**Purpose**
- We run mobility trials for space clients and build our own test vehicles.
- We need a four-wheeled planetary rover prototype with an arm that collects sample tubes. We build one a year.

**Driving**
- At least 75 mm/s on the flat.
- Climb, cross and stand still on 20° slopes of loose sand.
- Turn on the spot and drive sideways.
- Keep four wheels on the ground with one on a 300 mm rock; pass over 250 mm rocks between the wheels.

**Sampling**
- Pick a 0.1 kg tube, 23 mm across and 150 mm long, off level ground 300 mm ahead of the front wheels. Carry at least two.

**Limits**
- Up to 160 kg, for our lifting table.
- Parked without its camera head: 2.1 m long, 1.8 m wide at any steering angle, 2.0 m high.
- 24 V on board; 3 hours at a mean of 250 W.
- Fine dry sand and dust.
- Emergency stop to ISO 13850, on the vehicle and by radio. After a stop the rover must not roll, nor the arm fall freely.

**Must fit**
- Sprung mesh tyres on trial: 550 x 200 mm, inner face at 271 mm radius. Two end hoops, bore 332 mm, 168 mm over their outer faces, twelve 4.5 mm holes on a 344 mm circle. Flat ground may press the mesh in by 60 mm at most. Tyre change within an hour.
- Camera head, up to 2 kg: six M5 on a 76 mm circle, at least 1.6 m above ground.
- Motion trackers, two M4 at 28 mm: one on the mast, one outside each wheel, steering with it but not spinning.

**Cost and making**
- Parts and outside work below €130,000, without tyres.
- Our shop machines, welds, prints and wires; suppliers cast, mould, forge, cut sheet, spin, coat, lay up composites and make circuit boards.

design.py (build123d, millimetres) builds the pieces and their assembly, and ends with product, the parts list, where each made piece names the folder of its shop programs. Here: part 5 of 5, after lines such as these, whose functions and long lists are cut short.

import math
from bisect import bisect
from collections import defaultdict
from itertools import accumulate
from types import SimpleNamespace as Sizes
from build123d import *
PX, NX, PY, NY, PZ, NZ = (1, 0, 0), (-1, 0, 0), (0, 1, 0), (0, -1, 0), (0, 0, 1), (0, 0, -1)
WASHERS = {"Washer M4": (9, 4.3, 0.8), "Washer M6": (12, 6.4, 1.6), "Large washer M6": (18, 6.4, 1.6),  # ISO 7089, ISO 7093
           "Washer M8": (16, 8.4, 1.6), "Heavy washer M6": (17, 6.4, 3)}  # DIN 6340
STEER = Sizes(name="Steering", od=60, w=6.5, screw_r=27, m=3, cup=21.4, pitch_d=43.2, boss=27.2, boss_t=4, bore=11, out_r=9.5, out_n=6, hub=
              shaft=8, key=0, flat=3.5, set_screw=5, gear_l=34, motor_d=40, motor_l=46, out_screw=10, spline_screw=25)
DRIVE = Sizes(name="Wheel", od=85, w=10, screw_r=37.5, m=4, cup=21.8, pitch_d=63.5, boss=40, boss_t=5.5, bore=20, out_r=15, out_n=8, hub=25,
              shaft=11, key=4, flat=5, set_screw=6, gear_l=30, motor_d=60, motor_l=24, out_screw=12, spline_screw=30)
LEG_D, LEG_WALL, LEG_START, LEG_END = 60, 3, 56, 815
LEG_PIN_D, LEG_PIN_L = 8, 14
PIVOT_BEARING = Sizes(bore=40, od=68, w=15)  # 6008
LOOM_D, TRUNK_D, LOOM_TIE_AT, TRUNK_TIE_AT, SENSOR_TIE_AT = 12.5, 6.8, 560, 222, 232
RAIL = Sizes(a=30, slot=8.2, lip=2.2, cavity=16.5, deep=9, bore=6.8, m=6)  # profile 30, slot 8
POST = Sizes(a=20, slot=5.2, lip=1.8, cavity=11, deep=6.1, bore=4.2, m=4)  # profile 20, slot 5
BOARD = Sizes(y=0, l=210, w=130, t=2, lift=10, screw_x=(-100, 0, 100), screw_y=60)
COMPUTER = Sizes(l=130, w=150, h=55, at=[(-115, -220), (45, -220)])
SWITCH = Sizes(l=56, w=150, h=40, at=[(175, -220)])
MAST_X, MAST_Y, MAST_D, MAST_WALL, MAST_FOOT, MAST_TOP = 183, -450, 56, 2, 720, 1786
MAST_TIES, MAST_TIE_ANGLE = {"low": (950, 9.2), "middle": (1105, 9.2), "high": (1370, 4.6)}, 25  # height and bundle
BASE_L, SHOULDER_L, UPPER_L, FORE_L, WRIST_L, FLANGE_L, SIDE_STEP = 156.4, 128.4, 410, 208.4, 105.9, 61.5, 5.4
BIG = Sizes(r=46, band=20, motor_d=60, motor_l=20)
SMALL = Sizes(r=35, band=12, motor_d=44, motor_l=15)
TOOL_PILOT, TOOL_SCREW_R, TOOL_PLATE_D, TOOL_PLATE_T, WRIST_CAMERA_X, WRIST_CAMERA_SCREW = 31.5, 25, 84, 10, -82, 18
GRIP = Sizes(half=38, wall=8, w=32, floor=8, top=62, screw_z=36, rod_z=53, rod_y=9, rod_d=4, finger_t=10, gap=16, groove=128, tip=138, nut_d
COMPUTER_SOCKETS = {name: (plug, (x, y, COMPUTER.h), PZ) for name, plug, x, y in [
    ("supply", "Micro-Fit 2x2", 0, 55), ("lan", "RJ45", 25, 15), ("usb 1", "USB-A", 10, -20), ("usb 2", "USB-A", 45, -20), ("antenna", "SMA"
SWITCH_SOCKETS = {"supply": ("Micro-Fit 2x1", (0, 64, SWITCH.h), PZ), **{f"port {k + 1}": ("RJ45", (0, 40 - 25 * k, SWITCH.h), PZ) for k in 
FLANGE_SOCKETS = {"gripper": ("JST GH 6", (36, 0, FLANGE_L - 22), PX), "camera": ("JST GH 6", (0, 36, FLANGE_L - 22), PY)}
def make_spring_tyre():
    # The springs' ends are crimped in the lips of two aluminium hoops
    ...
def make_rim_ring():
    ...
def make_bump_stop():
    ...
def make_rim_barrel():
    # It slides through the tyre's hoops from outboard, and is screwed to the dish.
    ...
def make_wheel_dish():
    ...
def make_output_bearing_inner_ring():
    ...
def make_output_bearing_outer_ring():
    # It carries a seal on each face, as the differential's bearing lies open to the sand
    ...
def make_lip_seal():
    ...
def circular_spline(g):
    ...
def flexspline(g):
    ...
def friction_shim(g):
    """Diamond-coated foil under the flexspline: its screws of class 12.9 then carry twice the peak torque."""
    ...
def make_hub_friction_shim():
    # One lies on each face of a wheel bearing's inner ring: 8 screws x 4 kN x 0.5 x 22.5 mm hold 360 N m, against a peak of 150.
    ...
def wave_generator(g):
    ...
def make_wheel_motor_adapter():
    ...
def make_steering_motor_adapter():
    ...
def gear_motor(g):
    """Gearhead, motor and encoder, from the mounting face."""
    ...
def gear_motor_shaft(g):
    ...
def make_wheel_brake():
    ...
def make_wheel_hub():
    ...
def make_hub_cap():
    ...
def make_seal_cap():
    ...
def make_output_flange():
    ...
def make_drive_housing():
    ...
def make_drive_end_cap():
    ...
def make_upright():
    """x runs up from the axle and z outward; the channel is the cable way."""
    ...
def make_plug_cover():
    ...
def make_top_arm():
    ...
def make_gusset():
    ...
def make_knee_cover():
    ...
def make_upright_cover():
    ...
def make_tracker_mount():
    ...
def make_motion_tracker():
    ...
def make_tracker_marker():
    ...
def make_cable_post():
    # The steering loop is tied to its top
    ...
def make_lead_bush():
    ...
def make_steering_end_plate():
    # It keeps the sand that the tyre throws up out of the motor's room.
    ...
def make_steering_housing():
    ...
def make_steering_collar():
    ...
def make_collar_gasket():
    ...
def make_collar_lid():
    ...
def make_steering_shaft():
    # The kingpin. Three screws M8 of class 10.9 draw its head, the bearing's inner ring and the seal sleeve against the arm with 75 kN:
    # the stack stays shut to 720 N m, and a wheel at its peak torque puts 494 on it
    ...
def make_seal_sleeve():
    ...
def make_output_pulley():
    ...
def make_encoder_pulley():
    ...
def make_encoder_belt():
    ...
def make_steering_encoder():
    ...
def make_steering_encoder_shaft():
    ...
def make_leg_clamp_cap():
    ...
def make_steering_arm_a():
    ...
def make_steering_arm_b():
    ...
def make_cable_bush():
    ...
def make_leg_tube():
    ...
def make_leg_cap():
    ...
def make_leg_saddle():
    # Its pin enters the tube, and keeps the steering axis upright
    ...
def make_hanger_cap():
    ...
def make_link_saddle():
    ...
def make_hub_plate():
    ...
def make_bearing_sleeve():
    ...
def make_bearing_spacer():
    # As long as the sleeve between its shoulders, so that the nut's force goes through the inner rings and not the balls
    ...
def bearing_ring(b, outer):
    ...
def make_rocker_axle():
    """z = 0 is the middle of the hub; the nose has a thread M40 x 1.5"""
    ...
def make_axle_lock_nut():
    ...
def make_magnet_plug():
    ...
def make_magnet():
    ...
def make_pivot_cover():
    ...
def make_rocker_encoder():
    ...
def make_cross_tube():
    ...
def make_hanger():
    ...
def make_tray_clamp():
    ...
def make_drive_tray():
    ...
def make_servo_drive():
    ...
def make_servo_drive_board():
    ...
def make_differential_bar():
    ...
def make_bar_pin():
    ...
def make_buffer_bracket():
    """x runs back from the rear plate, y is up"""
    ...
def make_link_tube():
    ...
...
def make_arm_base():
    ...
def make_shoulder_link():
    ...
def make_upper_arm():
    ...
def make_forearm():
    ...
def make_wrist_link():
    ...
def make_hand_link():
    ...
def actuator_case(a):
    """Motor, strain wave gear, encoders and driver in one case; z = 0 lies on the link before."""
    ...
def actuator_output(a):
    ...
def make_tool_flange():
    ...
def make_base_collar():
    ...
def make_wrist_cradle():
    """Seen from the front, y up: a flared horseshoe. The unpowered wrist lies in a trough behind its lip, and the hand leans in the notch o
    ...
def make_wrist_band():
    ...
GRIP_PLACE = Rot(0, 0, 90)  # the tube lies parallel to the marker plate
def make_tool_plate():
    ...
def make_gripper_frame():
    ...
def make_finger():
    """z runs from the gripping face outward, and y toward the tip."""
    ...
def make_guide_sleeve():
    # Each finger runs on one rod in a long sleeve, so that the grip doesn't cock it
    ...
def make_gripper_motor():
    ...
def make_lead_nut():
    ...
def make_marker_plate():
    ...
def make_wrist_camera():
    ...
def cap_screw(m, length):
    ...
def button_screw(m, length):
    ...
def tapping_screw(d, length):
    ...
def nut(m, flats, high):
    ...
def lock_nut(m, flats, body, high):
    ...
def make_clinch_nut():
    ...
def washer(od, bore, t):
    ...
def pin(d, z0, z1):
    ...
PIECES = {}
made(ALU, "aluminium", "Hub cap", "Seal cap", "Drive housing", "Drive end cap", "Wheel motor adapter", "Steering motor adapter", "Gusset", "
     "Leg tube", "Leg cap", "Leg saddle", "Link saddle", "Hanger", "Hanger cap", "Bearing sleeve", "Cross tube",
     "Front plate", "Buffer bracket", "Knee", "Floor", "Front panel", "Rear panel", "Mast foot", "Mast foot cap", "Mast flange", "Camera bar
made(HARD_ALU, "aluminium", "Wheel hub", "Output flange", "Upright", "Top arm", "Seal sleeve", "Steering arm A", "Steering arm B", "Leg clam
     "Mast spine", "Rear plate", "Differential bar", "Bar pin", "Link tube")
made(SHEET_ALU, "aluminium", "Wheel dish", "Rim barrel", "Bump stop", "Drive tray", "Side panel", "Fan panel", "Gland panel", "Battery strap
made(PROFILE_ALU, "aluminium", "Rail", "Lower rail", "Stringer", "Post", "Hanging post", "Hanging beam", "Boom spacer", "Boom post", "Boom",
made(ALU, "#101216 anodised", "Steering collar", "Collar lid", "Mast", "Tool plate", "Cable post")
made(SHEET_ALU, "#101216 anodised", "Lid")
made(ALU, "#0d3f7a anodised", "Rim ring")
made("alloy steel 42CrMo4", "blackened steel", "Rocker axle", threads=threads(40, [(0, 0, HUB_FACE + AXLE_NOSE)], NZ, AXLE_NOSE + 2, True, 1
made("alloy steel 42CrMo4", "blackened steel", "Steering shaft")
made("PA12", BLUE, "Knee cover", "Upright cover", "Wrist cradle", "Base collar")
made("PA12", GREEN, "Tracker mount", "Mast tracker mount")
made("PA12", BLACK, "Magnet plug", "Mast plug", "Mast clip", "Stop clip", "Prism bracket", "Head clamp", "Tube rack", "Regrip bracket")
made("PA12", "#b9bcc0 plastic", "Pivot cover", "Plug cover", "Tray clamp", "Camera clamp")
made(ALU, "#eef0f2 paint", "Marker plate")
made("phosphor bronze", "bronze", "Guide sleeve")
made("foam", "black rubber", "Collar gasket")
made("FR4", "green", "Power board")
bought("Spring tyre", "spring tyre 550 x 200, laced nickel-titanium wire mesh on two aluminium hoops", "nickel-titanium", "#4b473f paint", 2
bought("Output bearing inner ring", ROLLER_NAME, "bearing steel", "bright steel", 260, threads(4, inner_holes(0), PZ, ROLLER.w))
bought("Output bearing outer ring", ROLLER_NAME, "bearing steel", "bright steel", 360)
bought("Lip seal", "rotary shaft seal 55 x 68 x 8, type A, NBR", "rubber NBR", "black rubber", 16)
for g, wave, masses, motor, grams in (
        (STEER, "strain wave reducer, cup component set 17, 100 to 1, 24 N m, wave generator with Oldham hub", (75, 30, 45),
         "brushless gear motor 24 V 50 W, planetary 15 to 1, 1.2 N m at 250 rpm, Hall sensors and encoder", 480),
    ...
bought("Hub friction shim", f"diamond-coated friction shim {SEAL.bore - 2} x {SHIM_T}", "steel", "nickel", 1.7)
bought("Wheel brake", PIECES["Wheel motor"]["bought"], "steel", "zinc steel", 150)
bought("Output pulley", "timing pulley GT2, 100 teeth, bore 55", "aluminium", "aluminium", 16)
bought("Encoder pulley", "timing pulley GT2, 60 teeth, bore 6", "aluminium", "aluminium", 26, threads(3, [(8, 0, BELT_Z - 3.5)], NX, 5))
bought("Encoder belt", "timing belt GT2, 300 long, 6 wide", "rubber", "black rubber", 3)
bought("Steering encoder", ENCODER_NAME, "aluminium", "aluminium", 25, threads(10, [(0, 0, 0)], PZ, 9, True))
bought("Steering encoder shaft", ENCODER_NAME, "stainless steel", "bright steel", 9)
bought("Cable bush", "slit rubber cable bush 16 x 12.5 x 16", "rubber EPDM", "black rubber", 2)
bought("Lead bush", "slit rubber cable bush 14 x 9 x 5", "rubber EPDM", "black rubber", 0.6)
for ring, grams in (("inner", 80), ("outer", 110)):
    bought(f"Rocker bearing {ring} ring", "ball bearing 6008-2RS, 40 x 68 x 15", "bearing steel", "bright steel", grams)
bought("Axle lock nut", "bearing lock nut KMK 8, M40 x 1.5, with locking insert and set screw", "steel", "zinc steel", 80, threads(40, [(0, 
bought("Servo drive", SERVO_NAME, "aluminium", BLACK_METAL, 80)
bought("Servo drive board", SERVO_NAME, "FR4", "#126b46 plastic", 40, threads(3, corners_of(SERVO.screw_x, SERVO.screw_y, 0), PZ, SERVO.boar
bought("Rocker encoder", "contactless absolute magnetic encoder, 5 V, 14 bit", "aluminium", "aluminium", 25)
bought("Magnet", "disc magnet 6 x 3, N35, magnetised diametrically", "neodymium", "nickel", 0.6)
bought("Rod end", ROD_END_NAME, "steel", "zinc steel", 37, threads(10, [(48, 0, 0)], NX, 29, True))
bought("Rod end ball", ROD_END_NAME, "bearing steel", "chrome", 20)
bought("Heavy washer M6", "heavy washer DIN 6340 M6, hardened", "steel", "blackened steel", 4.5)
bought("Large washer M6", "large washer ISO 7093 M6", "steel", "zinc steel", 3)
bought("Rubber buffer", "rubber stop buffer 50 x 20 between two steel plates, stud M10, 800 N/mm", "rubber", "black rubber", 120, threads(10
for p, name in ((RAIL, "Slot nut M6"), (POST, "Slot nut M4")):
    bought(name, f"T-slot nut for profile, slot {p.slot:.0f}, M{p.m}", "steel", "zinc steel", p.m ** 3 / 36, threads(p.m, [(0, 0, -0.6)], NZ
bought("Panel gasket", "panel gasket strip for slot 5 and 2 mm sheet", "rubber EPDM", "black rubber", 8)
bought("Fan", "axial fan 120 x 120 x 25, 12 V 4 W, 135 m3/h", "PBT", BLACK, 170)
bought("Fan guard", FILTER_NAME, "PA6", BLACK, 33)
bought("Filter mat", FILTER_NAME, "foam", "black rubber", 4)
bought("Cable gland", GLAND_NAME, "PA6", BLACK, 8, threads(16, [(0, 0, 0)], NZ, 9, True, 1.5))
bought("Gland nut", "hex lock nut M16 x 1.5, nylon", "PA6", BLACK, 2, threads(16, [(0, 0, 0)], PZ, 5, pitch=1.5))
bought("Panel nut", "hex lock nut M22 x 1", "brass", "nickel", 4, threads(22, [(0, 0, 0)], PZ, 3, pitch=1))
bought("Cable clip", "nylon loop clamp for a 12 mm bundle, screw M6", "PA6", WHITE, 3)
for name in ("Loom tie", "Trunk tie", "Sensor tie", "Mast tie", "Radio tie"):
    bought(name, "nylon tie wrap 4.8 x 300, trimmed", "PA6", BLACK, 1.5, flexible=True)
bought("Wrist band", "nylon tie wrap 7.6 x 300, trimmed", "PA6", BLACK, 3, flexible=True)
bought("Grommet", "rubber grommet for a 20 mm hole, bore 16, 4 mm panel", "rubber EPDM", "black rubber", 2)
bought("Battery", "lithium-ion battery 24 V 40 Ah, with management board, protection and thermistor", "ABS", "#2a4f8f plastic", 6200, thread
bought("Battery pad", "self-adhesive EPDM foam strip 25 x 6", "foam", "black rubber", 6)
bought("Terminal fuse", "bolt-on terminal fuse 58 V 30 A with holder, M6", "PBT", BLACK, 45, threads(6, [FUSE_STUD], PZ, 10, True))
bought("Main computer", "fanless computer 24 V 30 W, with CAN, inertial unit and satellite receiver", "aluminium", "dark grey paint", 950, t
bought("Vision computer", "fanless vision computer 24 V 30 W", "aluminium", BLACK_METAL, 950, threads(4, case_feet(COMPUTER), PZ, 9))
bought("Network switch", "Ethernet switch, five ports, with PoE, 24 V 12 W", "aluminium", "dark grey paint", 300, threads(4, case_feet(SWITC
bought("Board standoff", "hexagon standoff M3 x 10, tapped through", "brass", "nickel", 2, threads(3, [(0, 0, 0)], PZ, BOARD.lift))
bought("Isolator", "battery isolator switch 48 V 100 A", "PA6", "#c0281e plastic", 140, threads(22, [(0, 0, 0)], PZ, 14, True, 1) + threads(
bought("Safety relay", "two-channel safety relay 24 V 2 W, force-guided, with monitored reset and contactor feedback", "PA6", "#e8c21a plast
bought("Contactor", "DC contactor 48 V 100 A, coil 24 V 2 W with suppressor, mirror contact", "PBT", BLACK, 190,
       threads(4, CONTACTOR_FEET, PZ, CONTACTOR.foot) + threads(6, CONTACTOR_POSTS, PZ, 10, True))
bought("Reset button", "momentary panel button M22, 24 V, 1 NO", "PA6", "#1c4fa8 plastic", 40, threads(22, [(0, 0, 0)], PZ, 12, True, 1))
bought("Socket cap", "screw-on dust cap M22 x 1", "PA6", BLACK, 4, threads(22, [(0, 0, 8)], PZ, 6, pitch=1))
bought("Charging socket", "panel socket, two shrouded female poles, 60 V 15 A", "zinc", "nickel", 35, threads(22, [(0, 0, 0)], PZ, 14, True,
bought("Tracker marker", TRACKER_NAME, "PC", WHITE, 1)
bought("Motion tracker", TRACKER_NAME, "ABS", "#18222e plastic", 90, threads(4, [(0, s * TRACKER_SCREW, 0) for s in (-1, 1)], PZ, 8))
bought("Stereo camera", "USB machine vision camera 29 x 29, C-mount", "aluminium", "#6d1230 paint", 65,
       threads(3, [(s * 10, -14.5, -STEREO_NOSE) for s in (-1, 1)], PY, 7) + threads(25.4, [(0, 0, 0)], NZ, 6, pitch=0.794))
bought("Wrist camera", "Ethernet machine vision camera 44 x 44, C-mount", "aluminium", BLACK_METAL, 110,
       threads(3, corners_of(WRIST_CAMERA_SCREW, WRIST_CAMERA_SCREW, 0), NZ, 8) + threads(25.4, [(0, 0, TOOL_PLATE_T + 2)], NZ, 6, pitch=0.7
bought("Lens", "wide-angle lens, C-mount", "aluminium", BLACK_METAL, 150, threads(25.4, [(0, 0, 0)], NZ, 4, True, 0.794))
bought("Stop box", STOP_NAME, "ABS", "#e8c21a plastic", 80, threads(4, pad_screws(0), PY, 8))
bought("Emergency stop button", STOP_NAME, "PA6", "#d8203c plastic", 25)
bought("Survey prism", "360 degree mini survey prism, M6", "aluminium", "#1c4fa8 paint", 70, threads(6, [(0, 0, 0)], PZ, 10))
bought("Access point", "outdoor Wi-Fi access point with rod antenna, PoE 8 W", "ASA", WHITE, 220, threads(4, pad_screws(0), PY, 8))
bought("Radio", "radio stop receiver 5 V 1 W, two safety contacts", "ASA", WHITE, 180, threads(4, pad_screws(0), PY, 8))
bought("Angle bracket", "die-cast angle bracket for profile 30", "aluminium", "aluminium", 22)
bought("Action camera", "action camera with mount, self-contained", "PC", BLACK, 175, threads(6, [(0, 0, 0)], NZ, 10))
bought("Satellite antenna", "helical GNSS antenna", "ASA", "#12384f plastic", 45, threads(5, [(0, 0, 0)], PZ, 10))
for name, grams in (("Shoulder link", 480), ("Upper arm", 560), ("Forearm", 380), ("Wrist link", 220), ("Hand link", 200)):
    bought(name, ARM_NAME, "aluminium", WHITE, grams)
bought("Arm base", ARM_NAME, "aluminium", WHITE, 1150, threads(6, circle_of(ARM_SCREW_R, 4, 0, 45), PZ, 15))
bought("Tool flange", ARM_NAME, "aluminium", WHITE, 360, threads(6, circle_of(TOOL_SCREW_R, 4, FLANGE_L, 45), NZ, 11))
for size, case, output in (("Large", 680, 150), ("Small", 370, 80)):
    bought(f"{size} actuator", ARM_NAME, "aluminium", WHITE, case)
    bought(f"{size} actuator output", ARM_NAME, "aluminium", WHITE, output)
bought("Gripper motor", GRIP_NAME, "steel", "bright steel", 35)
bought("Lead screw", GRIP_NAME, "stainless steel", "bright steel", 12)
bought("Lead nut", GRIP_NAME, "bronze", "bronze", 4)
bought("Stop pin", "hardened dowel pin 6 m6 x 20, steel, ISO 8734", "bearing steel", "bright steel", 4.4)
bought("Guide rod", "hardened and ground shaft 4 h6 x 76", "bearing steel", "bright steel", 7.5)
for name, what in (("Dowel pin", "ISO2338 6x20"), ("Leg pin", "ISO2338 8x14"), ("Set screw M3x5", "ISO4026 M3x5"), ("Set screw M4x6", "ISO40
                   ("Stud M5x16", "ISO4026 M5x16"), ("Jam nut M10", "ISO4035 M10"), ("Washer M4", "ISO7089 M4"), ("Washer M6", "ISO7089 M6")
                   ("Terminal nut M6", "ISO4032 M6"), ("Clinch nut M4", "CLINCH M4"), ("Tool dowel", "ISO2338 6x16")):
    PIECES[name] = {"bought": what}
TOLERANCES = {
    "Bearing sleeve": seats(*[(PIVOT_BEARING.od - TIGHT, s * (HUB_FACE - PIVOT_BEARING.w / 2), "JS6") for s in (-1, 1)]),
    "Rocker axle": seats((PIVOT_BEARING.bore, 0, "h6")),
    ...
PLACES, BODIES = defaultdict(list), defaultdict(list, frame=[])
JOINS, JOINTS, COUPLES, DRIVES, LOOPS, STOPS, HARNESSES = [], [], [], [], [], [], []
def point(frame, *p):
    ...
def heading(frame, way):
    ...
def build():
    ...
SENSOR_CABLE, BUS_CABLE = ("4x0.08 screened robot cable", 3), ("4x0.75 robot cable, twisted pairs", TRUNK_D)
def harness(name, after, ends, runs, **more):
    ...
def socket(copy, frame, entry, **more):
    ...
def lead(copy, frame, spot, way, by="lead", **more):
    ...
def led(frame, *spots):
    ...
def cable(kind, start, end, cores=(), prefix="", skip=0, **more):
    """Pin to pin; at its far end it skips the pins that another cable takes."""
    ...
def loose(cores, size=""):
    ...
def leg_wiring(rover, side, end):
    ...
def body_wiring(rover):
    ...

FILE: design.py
def arm_wiring(rover):
    # Inside each link a lead joins one actuator's slip ring to the next actuator: the supply on doubled pins,
    # and two Ethernet channels, one for the joints and the gripper, and one from the wrist camera to the base
    feed = [("ARM_24V", "AWG20 red", 3.25), ("ARM_0V", "AWG20 black", 3.25)] * 2
    feed += [(f"{channel}_{net}", f"AWG28 {colour}", 0.02) for channel in ("JOINTS", "WRIST") for net, colour in (("TD+", "yellow"), ("TD-", "orange"), ("RD+", "white"), ("RD-", "blue"))]
    ways = [(((8, 0, 60), PZ), 60, [], ((-8, 0, BASE_L - BIG.band - BIG.motor_l), NZ)),
            (((-20, 0, 0), PZ), 100, [], ((-9, 0, SHOULDER_L - BIG.motor_d / 2), NZ)),
            (((BIG.band, 0, 14), PX), 450, [(47, 0, 70), (47, 0, UPPER_L - 70)], ((BIG.band, 0, UPPER_L - 14), PX)),
            (((-14, 0, BIG.motor_d / 2), PZ), 155, [(-27, 0, 100)], ((-14, 0, FORE_L - SMALL.band - SMALL.motor_l), NZ)),
            (((-16, 0, 0), PZ), 85, [(-18, 0, 55)], ((-10, 0, WRIST_L - SMALL.motor_d / 2), NZ)),
            (((SMALL.band, 0, 12), PX), 80, [(30, 0, 42)], ((14, 0, WRIST_L - SMALL.band - SMALL.motor_l), NZ))]
    for k, ((link, _, before), (_, case, _), (start, length, via, end)) in enumerate(zip(rover.links, rover.links[1:], ways)):
        ends = {name: lead(copy, link, *mouth, "Micro-Fit 2x6", row=heading(link, PY), keyed="length") for name, copy, mouth in (("a", before, start), ("b", case, end))}
        harness(f"arm link {k}", "Arm base-1", ends, [{"via": ["a", length, *led(link, *via), "b"], "cover": "twisted"}], wires=loose(feed))

    tool, flange = rover.wrist * Pos(0, 0, FLANGE_L), lambda name: socket("Tool flange-1", rover.wrist, FLANGE_SOCKETS[name], keyed="marker sleeve")
    feed = [("TOOL_24V", "red", 0.2), ("TOOL_0V", "black", 0.2)]
    pairs = lambda *nets: [(net, colour, 0.02) for net, colour in zip(nets, ("yellow", "orange", "white", "blue"))]
    harness("gripper lead", "Marker plate-1", {"a": flange("gripper"), "b": lead("Gripper motor-1", tool * GRIP_PLACE, (GRIP.half + 22, -8, GRIP.screw_z), NY)}, [["a", 125, "b"]],
            cables=[cable(SENSOR_CABLE, "a", "b", feed + pairs("TOOL_TX", "TOOL_RX"))])
    harness("wrist camera lead", "Marker plate-1", {"a": flange("camera"), "b": lead("Wrist camera-1", tool, (WRIST_CAMERA_X + 10, 22, -24), PY)}, [["a", 115, "b"]],
            cables=[cable(("6x0.08 screened cable, twisted pairs", 3.6), "a", "b", feed + pairs("TD+", "TD-", "RD+", "RD-"))])


def wire(rover):
    for side, end in rover.corners:
        leg_wiring(rover, side, end)
    body_wiring(rover)
    arm_wiring(rover)


def copies(piece, shape):
    return [place * shape for place in PLACES[piece]]


if __name__ == "__main__":
    rover = build()
    wire(rover)
    assembly = Compound(children=[
        *copies("Access point", make_access_point()),  # Access point
        *copies("Action camera", make_action_camera()),  # Action camera
        *copies("Angle bracket", make_angle_bracket()),  # Angle bracket
        *copies("Arm base", make_arm_base()),  # Arm base
        *copies("Axle lock nut", make_axle_lock_nut()),  # Axle lock nut
        *copies("Bar pin", make_bar_pin()),  # Bar pin
        *copies("Base collar", make_base_collar()),  # Base collar
        *copies("Battery", make_battery()),  # Battery
        *copies("Battery pad", make_battery_pad()),  # Battery pad
        *copies("Battery strap", make_battery_strap()),  # Battery strap
        *copies("Bearing sleeve", make_bearing_sleeve()),  # Bearing sleeve
        *copies("Bearing spacer", make_bearing_spacer()),  # Bearing spacer
        *copies("Board standoff", nut(3, 5.5, BOARD.lift)),  # Board standoff
        *copies("Boom", make_boom()),  # Boom
        *copies("Boom post", make_boom_post()),  # Boom post
        *copies("Boom spacer", make_boom_spacer()),  # Boom spacer
        *copies("Boom strut", make_boom_strut()),  # Boom strut
        *copies("Buffer bracket", make_buffer_bracket()),  # Buffer bracket
        *copies("Bump stop", make_bump_stop()),  # Bump stop
        *copies("Cable bush", make_cable_bush()),  # Cable bush
        *copies("Cable clip", make_cable_clip()),  # Cable clip
        *copies("Cable gland", make_cable_gland()),  # Cable gland
        *copies("Cable post", make_cable_post()),  # Cable post
        *copies("Camera bar", make_camera_bar()),  # Camera bar
        *copies("Camera clamp", make_camera_clamp()),  # Camera clamp
        *copies("Camera plate", make_camera_plate()),  # Camera plate
        *copies("Charging socket", make_charging_socket()),  # Charging socket
        *copies("Clinch nut M4", make_clinch_nut()),  # Clinch nut M4
        *copies("Collar gasket", make_collar_gasket()),  # Collar gasket
        *copies("Collar lid", make_collar_lid()),  # Collar lid
        *copies("Contactor", make_contactor()),  # Contactor
        *copies("Cross tube", make_cross_tube()),  # Cross tube
        *copies("Differential bar", make_differential_bar()),  # Differential bar
        *copies("Dowel pin", pin(6, 0, 20)),  # Dowel pin
        *copies("Drive end cap", make_drive_end_cap()),  # Drive end cap
        *copies("Drive housing", make_drive_housing()),  # Drive housing
        *copies("Drive tray", make_drive_tray()),  # Drive tray
        *copies("Emergency stop button", make_emergency_stop_button()),  # Emergency stop button
        *copies("Encoder belt", make_encoder_belt()),  # Encoder belt
        *copies("Encoder pulley", make_encoder_pulley()),  # Encoder pulley
        *copies("Fan", make_fan()),  # Fan
        *copies("Fan guard", make_fan_guard()),  # Fan guard
        *copies("Fan panel", make_fan_panel()),  # Fan panel
        *copies("Filter mat", make_filter_mat()),  # Filter mat
        *copies("Finger", make_finger()),  # Finger
        *copies("Floor", make_floor()),  # Floor
        *copies("Forearm", make_forearm()),  # Forearm
        *copies("Front panel", make_front_panel()),  # Front panel
        *copies("Front plate", make_front_plate()),  # Front plate
        *copies("Gland nut", nut(16, 22, 5)),  # Gland nut
        *copies("Gland panel", make_gland_panel()),  # Gland panel
        *copies("Gripper frame", make_gripper_frame()),  # Gripper frame
        *copies("Gripper motor", make_gripper_motor()),  # Gripper motor
        *copies("Grommet", make_grommet()),  # Grommet
        *copies("Ground plane", make_ground_plane()),  # Ground plane
        *copies("Guide rod", pin(GRIP.rod_d, 0, 2 * GRIP.half)),  # Guide rod
        *copies("Guide sleeve", make_guide_sleeve()),  # Guide sleeve
        *copies("Gusset", make_gusset()),  # Gusset
        *copies("Hand link", make_hand_link()),  # Hand link
        *copies("Hanger", make_hanger()),  # Hanger
        *copies("Hanger cap", make_hanger_cap()),  # Hanger cap
        *copies("Hanging beam", make_hanging_beam()),  # Hanging beam
        *copies("Hanging post", make_hanging_post()),  # Hanging post
        *copies("Head clamp", make_head_clamp()),  # Head clamp
        *copies("Heavy washer M6", washer(*WASHERS["Heavy washer M6"])),  # Heavy washer M6
        *copies("Hub cap", make_hub_cap()),  # Hub cap
        *copies("Hub friction shim", make_hub_friction_shim()),  # Hub friction shim
        *copies("Hub plate", make_hub_plate()),  # Hub plate
        *copies("Isolator", make_isolator()),  # Isolator
        *copies("Jam nut M10", nut(10, 16, 5)),  # Jam nut M10
        *copies("Knee", make_knee()),  # Knee
        *copies("Knee cover", make_knee_cover()),  # Knee cover
        *copies("Large actuator", actuator_case(BIG)),  # Large actuator
        *copies("Large actuator output", actuator_output(BIG)),  # Large actuator output
        *copies("Large washer M6", washer(*WASHERS["Large washer M6"])),  # Large washer M6
        *copies("Lead bush", make_lead_bush()),  # Lead bush
        *copies("Lead nut", make_lead_nut()),  # Lead nut
        *copies("Lead screw", pin(5, 1 - 2 * GRIP.half, 7.9)),  # Lead screw
        *copies("Leg cap", make_leg_cap()),  # Leg cap
        *copies("Leg clamp cap", make_leg_clamp_cap()),  # Leg clamp cap
        *copies("Leg pin", pin(LEG_PIN_D, 0, LEG_PIN_L)),  # Leg pin
        *copies("Leg saddle", make_leg_saddle()),  # Leg saddle
        *copies("Leg tube", make_leg_tube()),  # Leg tube
        *copies("Lens", make_lens()),  # Lens
        *copies("Lid", make_lid()),  # Lid
        *copies("Link saddle", make_link_saddle()),  # Link saddle
        *copies("Link tube", make_link_tube()),  # Link tube
        *copies("Lip seal", make_lip_seal()),  # Lip seal
        *copies("Loom tie", cable_tie(LEG_D, LOOM_D)),  # Loom tie
        *copies("Lower rail", make_lower_rail()),  # Lower rail
        *copies("Magnet", make_magnet()),  # Magnet
        *copies("Magnet plug", make_magnet_plug()),  # Magnet plug
        *copies("Main computer", finned_case(COMPUTER, COMPUTER_SOCKETS)),  # Main computer
        *copies("Marker plate", make_marker_plate()),  # Marker plate
        *copies("Mast", make_mast()),  # Mast
        *copies("Mast clip", make_mast_clip()),  # Mast clip
        *copies("Mast flange", make_mast_flange()),  # Mast flange
        *copies("Mast foot", make_mast_foot()),  # Mast foot
        *copies("Mast foot cap", make_mast_foot_cap()),  # Mast foot cap
        *copies("Mast plug", make_mast_plug()),  # Mast plug
        *copies("Mast spine", make_mast_spine()),  # Mast spine
        *copies("Mast tie", cable_tie(MAST_D, MAST_TIES["low"][1])),  # Mast tie
        *copies("Mast tracker mount", make_mast_tracker_mount()),  # Mast tracker mount
        *copies("Motion tracker", make_motion_tracker()),  # Motion tracker
        *copies("Network switch", finned_case(SWITCH, SWITCH_SOCKETS)),  # Network switch
        *copies("Output bearing inner ring", make_output_bearing_inner_ring()),  # Output bearing inner ring
        *copies("Output bearing outer ring", make_output_bearing_outer_ring()),  # Output bearing outer ring
        *copies("Output flange", make_output_flange()),  # Output flange
        *copies("Output pulley", make_output_pulley()),  # Output pulley
        *copies("Panel gasket", make_panel_gasket()),  # Panel gasket
        *copies("Panel nut", nut(22, 27, 3)),  # Panel nut
        *copies("Pivot cover", make_pivot_cover()),  # Pivot cover
        *copies("Plug cover", make_plug_cover()),  # Plug cover
        *copies("Post", make_post()),  # Post
        *copies("Power board", make_power_board()),  # Power board
        *copies("Prism bracket", make_prism_bracket()),  # Prism bracket
        *copies("Radio", make_radio()),  # Radio
        *copies("Radio tie", cable_tie(MAST_D, MAST_TIES["high"][1])),  # Radio tie
        *copies("Rail", make_rail()),  # Rail
        *copies("Rear panel", make_rear_panel()),  # Rear panel
        *copies("Rear plate", make_rear_plate()),  # Rear plate
        *copies("Regrip bracket", make_regrip_bracket()),  # Regrip bracket
        *copies("Reset button", make_reset_button()),  # Reset button
        *copies("Rim barrel", make_rim_barrel()),  # Rim barrel
        *copies("Rim ring", make_rim_ring()),  # Rim ring
        *copies("Rocker axle", make_rocker_axle()),  # Rocker axle
        *copies("Rocker bearing inner ring", bearing_ring(PIVOT_BEARING, False)),  # Rocker bearing inner ring
        *copies("Rocker bearing outer ring", bearing_ring(PIVOT_BEARING, True)),  # Rocker bearing outer ring
        *copies("Rocker encoder", make_rocker_encoder()),  # Rocker encoder
        *copies("Rod end", make_rod_end()),  # Rod end
        *copies("Rod end ball", make_rod_end_ball()),  # Rod end ball
        *copies("Rubber buffer", make_rubber_buffer()),  # Rubber buffer
        *copies("Safety relay", make_safety_relay()),  # Safety relay
        *copies("Satellite antenna", make_satellite_antenna()),  # Satellite antenna
        *copies("Seal cap", make_seal_cap()),  # Seal cap
        *copies("Seal sleeve", make_seal_sleeve()),  # Seal sleeve
        *copies("Sensor tie", cable_tie(LEG_D, SENSOR_CABLE[1])),  # Sensor tie
        *copies("Servo drive", make_servo_drive()),  # Servo drive
        *copies("Servo drive board", make_servo_drive_board()),  # Servo drive board

        *copies("Shoulder link", make_shoulder_link()),  # Shoulder link
        *copies("Side panel", make_side_panel()),  # Side panel
        *copies("Slot nut M4", slot_nut(POST)),  # Slot nut M4
        *copies("Slot nut M6", slot_nut(RAIL)),  # Slot nut M6
        *copies("Small actuator", actuator_case(SMALL)),  # Small actuator
        *copies("Small actuator output", actuator_output(SMALL)),  # Small actuator output
        *copies("Socket cap", make_socket_cap()),  # Socket cap
        *copies("Spring tyre", make_spring_tyre()),  # Spring tyre
        *copies("Steering arm A", make_steering_arm_a()),  # Steering arm A
        *copies("Steering arm B", make_steering_arm_b()),  # Steering arm B
        *copies("Steering circular spline", circular_spline(STEER)),  # Steering circular spline
        *copies("Steering collar", make_steering_collar()),  # Steering collar
        *copies("Steering encoder", make_steering_encoder()),  # Steering encoder
        *copies("Steering encoder shaft", make_steering_encoder_shaft()),  # Steering encoder shaft
        *copies("Steering end plate", make_steering_end_plate()),  # Steering end plate
        *copies("Steering flexspline", flexspline(STEER)),  # Steering flexspline
        *copies("Steering friction shim", friction_shim(STEER)),  # Steering friction shim
        *copies("Steering housing", make_steering_housing()),  # Steering housing
        *copies("Steering motor", gear_motor(STEER)),  # Steering motor
        *copies("Steering motor adapter", make_steering_motor_adapter()),  # Steering motor adapter
        *copies("Steering motor shaft", gear_motor_shaft(STEER)),  # Steering motor shaft
        *copies("Steering shaft", make_steering_shaft()),  # Steering shaft
        *copies("Steering wave generator", wave_generator(STEER)),  # Steering wave generator
        *copies("Stereo camera", make_stereo_camera()),  # Stereo camera
        *copies("Stop box", make_stop_box()),  # Stop box
        *copies("Stop clip", make_stop_clip()),  # Stop clip
        *copies("Stop pin", pin(6, 0, 20)),  # Stop pin
        *copies("Stringer", make_stringer()),  # Stringer
        *copies("Stud M5x16", pin(5, -16, 0)),  # Stud M5x16
        *copies("Survey prism", make_survey_prism()),  # Survey prism
        *copies("Terminal fuse", make_terminal_fuse()),  # Terminal fuse
        *copies("Terminal nut M6", nut(6, 10, 5.2)),  # Terminal nut M6
        *copies("Tool dowel", pin(6, 0, 16)),  # Tool dowel
        *copies("Tool flange", make_tool_flange()),  # Tool flange
        *copies("Tool plate", make_tool_plate()),  # Tool plate
        *copies("Top arm", make_top_arm()),  # Top arm
        *copies("Tracker marker", make_tracker_marker()),  # Tracker marker
        *copies("Tracker mount", make_tracker_mount()),  # Tracker mount
        *copies("Tray clamp", make_tray_clamp()),  # Tray clamp
        *copies("Trunk tie", cable_tie(LEG_D, TRUNK_D)),  # Trunk tie
        *copies("Tube rack", make_tube_rack()),  # Tube rack
        *copies("Upper arm", make_upper_arm()),  # Upper arm
        *copies("Upright", make_upright()),  # Upright
        *copies("Upright cover", make_upright_cover()),  # Upright cover
        *copies("Vision computer", finned_case(COMPUTER, COMPUTER_SOCKETS)),  # Vision computer
        *copies("Washer M4", washer(*WASHERS["Washer M4"])),  # Washer M4
        *copies("Washer M6", washer(*WASHERS["Washer M6"])),  # Washer M6
        *copies("Washer M8", washer(*WASHERS["Washer M8"])),  # Washer M8
        *copies("Wheel brake", make_wheel_brake()),  # Wheel brake
        *copies("Wheel circular spline", circular_spline(DRIVE)),  # Wheel circular spline
        *copies("Wheel dish", make_wheel_dish()),  # Wheel dish
        *copies("Wheel flexspline", flexspline(DRIVE)),  # Wheel flexspline
        *copies("Wheel friction shim", friction_shim(DRIVE)),  # Wheel friction shim
        *copies("Wheel hub", make_wheel_hub()),  # Wheel hub
        *copies("Wheel motor", gear_motor(DRIVE)),  # Wheel motor
        *copies("Wheel motor adapter", make_wheel_motor_adapter()),  # Wheel motor adapter
        *copies("Wheel motor shaft", gear_motor_shaft(DRIVE)),  # Wheel motor shaft
        *copies("Wheel wave generator", wave_generator(DRIVE)),  # Wheel wave generator
        *copies("Wrist band", make_wrist_band()),  # Wrist band
        *copies("Wrist camera", make_wrist_camera()),  # Wrist camera
        *copies("Wrist cradle", make_wrist_cradle()),  # Wrist cradle
        *copies("Wrist link", make_wrist_link()),  # Wrist link
        *copies("Button screw M3x6, thread lock", button_screw(3, 6)),  # Button screw M3x6, thread lock
        *copies("Button screw M3x8, thread lock", button_screw(3, 8)),  # Button screw M3x8, thread lock
        *copies("Button screw M4x10, nylon patch", button_screw(4, 10)),  # Button screw M4x10, nylon patch
        *copies("Button screw M4x10, thread lock", button_screw(4, 10)),  # Button screw M4x10, thread lock
        *copies("Button screw M4x14", button_screw(4, 14)),  # Button screw M4x14
        *copies("Button screw M4x8, thread lock", button_screw(4, 8)),  # Button screw M4x8, thread lock
        *copies("Button screw M5x12, thread lock", button_screw(5, 12)),  # Button screw M5x12, thread lock
        *copies("Button screw M5x14", button_screw(5, 14)),  # Button screw M5x14
        *copies("Button screw M5x14, thread lock", button_screw(5, 14)),  # Button screw M5x14, thread lock
        *copies("Button screw M5x35, thread lock", button_screw(5, 35)),  # Button screw M5x35, thread lock
        *copies("Button screw M6x12, thread lock", button_screw(6, 12)),  # Button screw M6x12, thread lock
        *copies("Cap screw M3x10, class 12.9, thread lock", cap_screw(3, 10)),  # Cap screw M3x10, class 12.9, thread lock
        *copies("Cap screw M3x10, thread lock", cap_screw(3, 10)),  # Cap screw M3x10, thread lock
        *copies("Cap screw M3x12, thread lock", cap_screw(3, 12)),  # Cap screw M3x12, thread lock
        *copies("Cap screw M3x16, thread lock", cap_screw(3, 16)),  # Cap screw M3x16, thread lock
        *copies("Cap screw M3x25, thread lock", cap_screw(3, 25)),  # Cap screw M3x25, thread lock
        *copies("Cap screw M3x8, thread lock", cap_screw(3, 8)),  # Cap screw M3x8, thread lock
        *copies("Cap screw M4x10, nylon patch", cap_screw(4, 10)),  # Cap screw M4x10, nylon patch
        *copies("Cap screw M4x12, class 12.9, thread lock", cap_screw(4, 12)),  # Cap screw M4x12, class 12.9, thread lock
        *copies("Cap screw M4x12, thread lock", cap_screw(4, 12)),  # Cap screw M4x12, thread lock
        *copies("Cap screw M4x14, thread lock", cap_screw(4, 14)),  # Cap screw M4x14, thread lock
        *copies("Cap screw M4x16, thread lock", cap_screw(4, 16)),  # Cap screw M4x16, thread lock
        *copies("Cap screw M4x18", cap_screw(4, 18)),  # Cap screw M4x18
        *copies("Cap screw M4x18, thread lock", cap_screw(4, 18)),  # Cap screw M4x18, thread lock
        *copies("Cap screw M4x25, thread lock", cap_screw(4, 25)),  # Cap screw M4x25, thread lock
        *copies("Cap screw M4x30, thread lock", cap_screw(4, 30)),  # Cap screw M4x30, thread lock
        *copies("Cap screw M4x40", cap_screw(4, 40)),  # Cap screw M4x40
        *copies("Cap screw M4x40, thread lock", cap_screw(4, 40)),  # Cap screw M4x40, thread lock
        *copies("Cap screw M5x12, nylon patch", cap_screw(5, 12)),  # Cap screw M5x12, nylon patch
        *copies("Cap screw M5x12, thread lock", cap_screw(5, 12)),  # Cap screw M5x12, thread lock
        *copies("Cap screw M5x20, thread lock", cap_screw(5, 20)),  # Cap screw M5x20, thread lock
        *copies("Cap screw M5x25, thread lock", cap_screw(5, 25)),  # Cap screw M5x25, thread lock
        *copies("Cap screw M5x30, thread lock", cap_screw(5, 30)),  # Cap screw M5x30, thread lock
        *copies("Cap screw M6x110", cap_screw(6, 110)),  # Cap screw M6x110
        *copies("Cap screw M6x12, nylon patch", cap_screw(6, 12)),  # Cap screw M6x12, nylon patch
        *copies("Cap screw M6x12, thread lock", cap_screw(6, 12)),  # Cap screw M6x12, thread lock
        *copies("Cap screw M6x14, thread lock", cap_screw(6, 14)),  # Cap screw M6x14, thread lock
        *copies("Cap screw M6x20, thread lock", cap_screw(6, 20)),  # Cap screw M6x20, thread lock
        *copies("Cap screw M6x25, thread lock", cap_screw(6, 25)),  # Cap screw M6x25, thread lock
        *copies("Cap screw M6x45", cap_screw(6, 45)),  # Cap screw M6x45
        *copies("Cap screw M6x45, thread lock", cap_screw(6, 45)),  # Cap screw M6x45, thread lock
        *copies("Cap screw M6x60", cap_screw(6, 60)),  # Cap screw M6x60
        *copies("Cap screw M6x85", cap_screw(6, 85)),  # Cap screw M6x85
        *copies("Cap screw M8x25, class 10.9, thread lock", cap_screw(8, 25)),  # Cap screw M8x25, class 10.9, thread lock
        *copies("Cap screw M8x25, thread lock", cap_screw(8, 25)),  # Cap screw M8x25, thread lock
        *copies("Cap screw M8x30, thread lock", cap_screw(8, 30)),  # Cap screw M8x30, thread lock
        *copies("Cap screw M8x35, thread lock", cap_screw(8, 35)),  # Cap screw M8x35, thread lock
        *copies("Cap screw M8x60", cap_screw(8, 60)),  # Cap screw M8x60
        *copies("Lock nut M4", lock_nut(4, 7, 3.2, 5)),  # Lock nut M4
        *copies("Lock nut M5", lock_nut(5, 8, 4.7, 6.2)),  # Lock nut M5
        *copies("Lock nut M6", lock_nut(6, 10, 5.2, 7)),  # Lock nut M6
        *copies("Lock nut M8", lock_nut(8, 13, 6.8, 9.2)),  # Lock nut M8
        *copies("Set screw M3x5", pin(3, -5, 0)),  # Set screw M3x5
        *copies("Set screw M4x6", pin(4, -6, 0)),  # Set screw M4x6
        *copies("Tapping screw 2.9x13", tapping_screw(2.9, 13)),  # Tapping screw 2.9x13
        *copies("Tapping screw 2.9x9.5", tapping_screw(2.9, 9.5)),  # Tapping screw 2.9x9.5
        *copies("Tapping screw 4.2x13", tapping_screw(4.2, 13)),  # Tapping screw 4.2x13
        *copies("Tapping screw 4.2x19", tapping_screw(4.2, 19)),  # Tapping screw 4.2x19
    ])
    product = {
        "name": "Four-wheeled planetary rover prototype with sample arm",
        "yearly": 1,
        "pieces": PIECES,
        "bodies": BODIES,
        "joins": JOINS,
        "joints": JOINTS,
        "loops": LOOPS,
        "stops": STOPS,
        "couples": COUPLES,
        "drives": DRIVES,
        "harnesses": HARNESSES,
        "tolerances": TOLERANCES,
        "order": rover.steps,
        "rolls": {"along": list(NY), "wheels": [[f"{c.label} wheel", c.tyre] for c in rover.corners.values()]},
        "tools": [{"on": "Finger-1", "at": point(rover.wrist, 0, 0, FLANGE_L + GRIP.groove), "payload_kg": 0.1}],
        "spec": {"grams": 125000, "volts": 24, "watts": 250, "run_hours": 3},
        "show": [
            {"move": {"roll": 500}, "seconds": 1.2},
            {"move": {f"{c.label} steering": 52 * side * end for (side, end), c in rover.corners.items()}, "seconds": 0.9},
            {"move": {"shoulder": -7, "elbow": -4.5}, "seconds": 0.3},
            {"move": {"shoulder": -50, **{f"{c.label} steering": 0 for c in rover.corners.values()}}, "seconds": 0.8},
            {"move": {"elbow": -150, "wrist pitch": 60, "arm base": 7, "forearm roll": 3, "tool roll": 90, "left finger": 12}, "seconds": 0.9},
            {"move": {"shoulder": -72.7, "elbow": -231, "wrist pitch": 118.7}, "seconds": 0.6},
            {"move": {"left finger": 2}, "seconds": 0.3},
            {"move": {"shoulder": -30, "elbow": -90, "wrist pitch": 150, "forearm roll": 60, "arm base": 20}, "seconds": 0.9},
            {"move": {"shoulder": -1, "elbow": -45, "wrist pitch": 131, "forearm roll": 3, "arm base": -1, "tool roll": 82}, "seconds": 0.7},
            {"move": {"shoulder": -2, "elbow": -34, "wrist pitch": 121, "arm base": -2, "tool roll": 81}, "seconds": 0.3},
            {"move": {"left finger": 12}, "seconds": 0.3},
        ],
    }
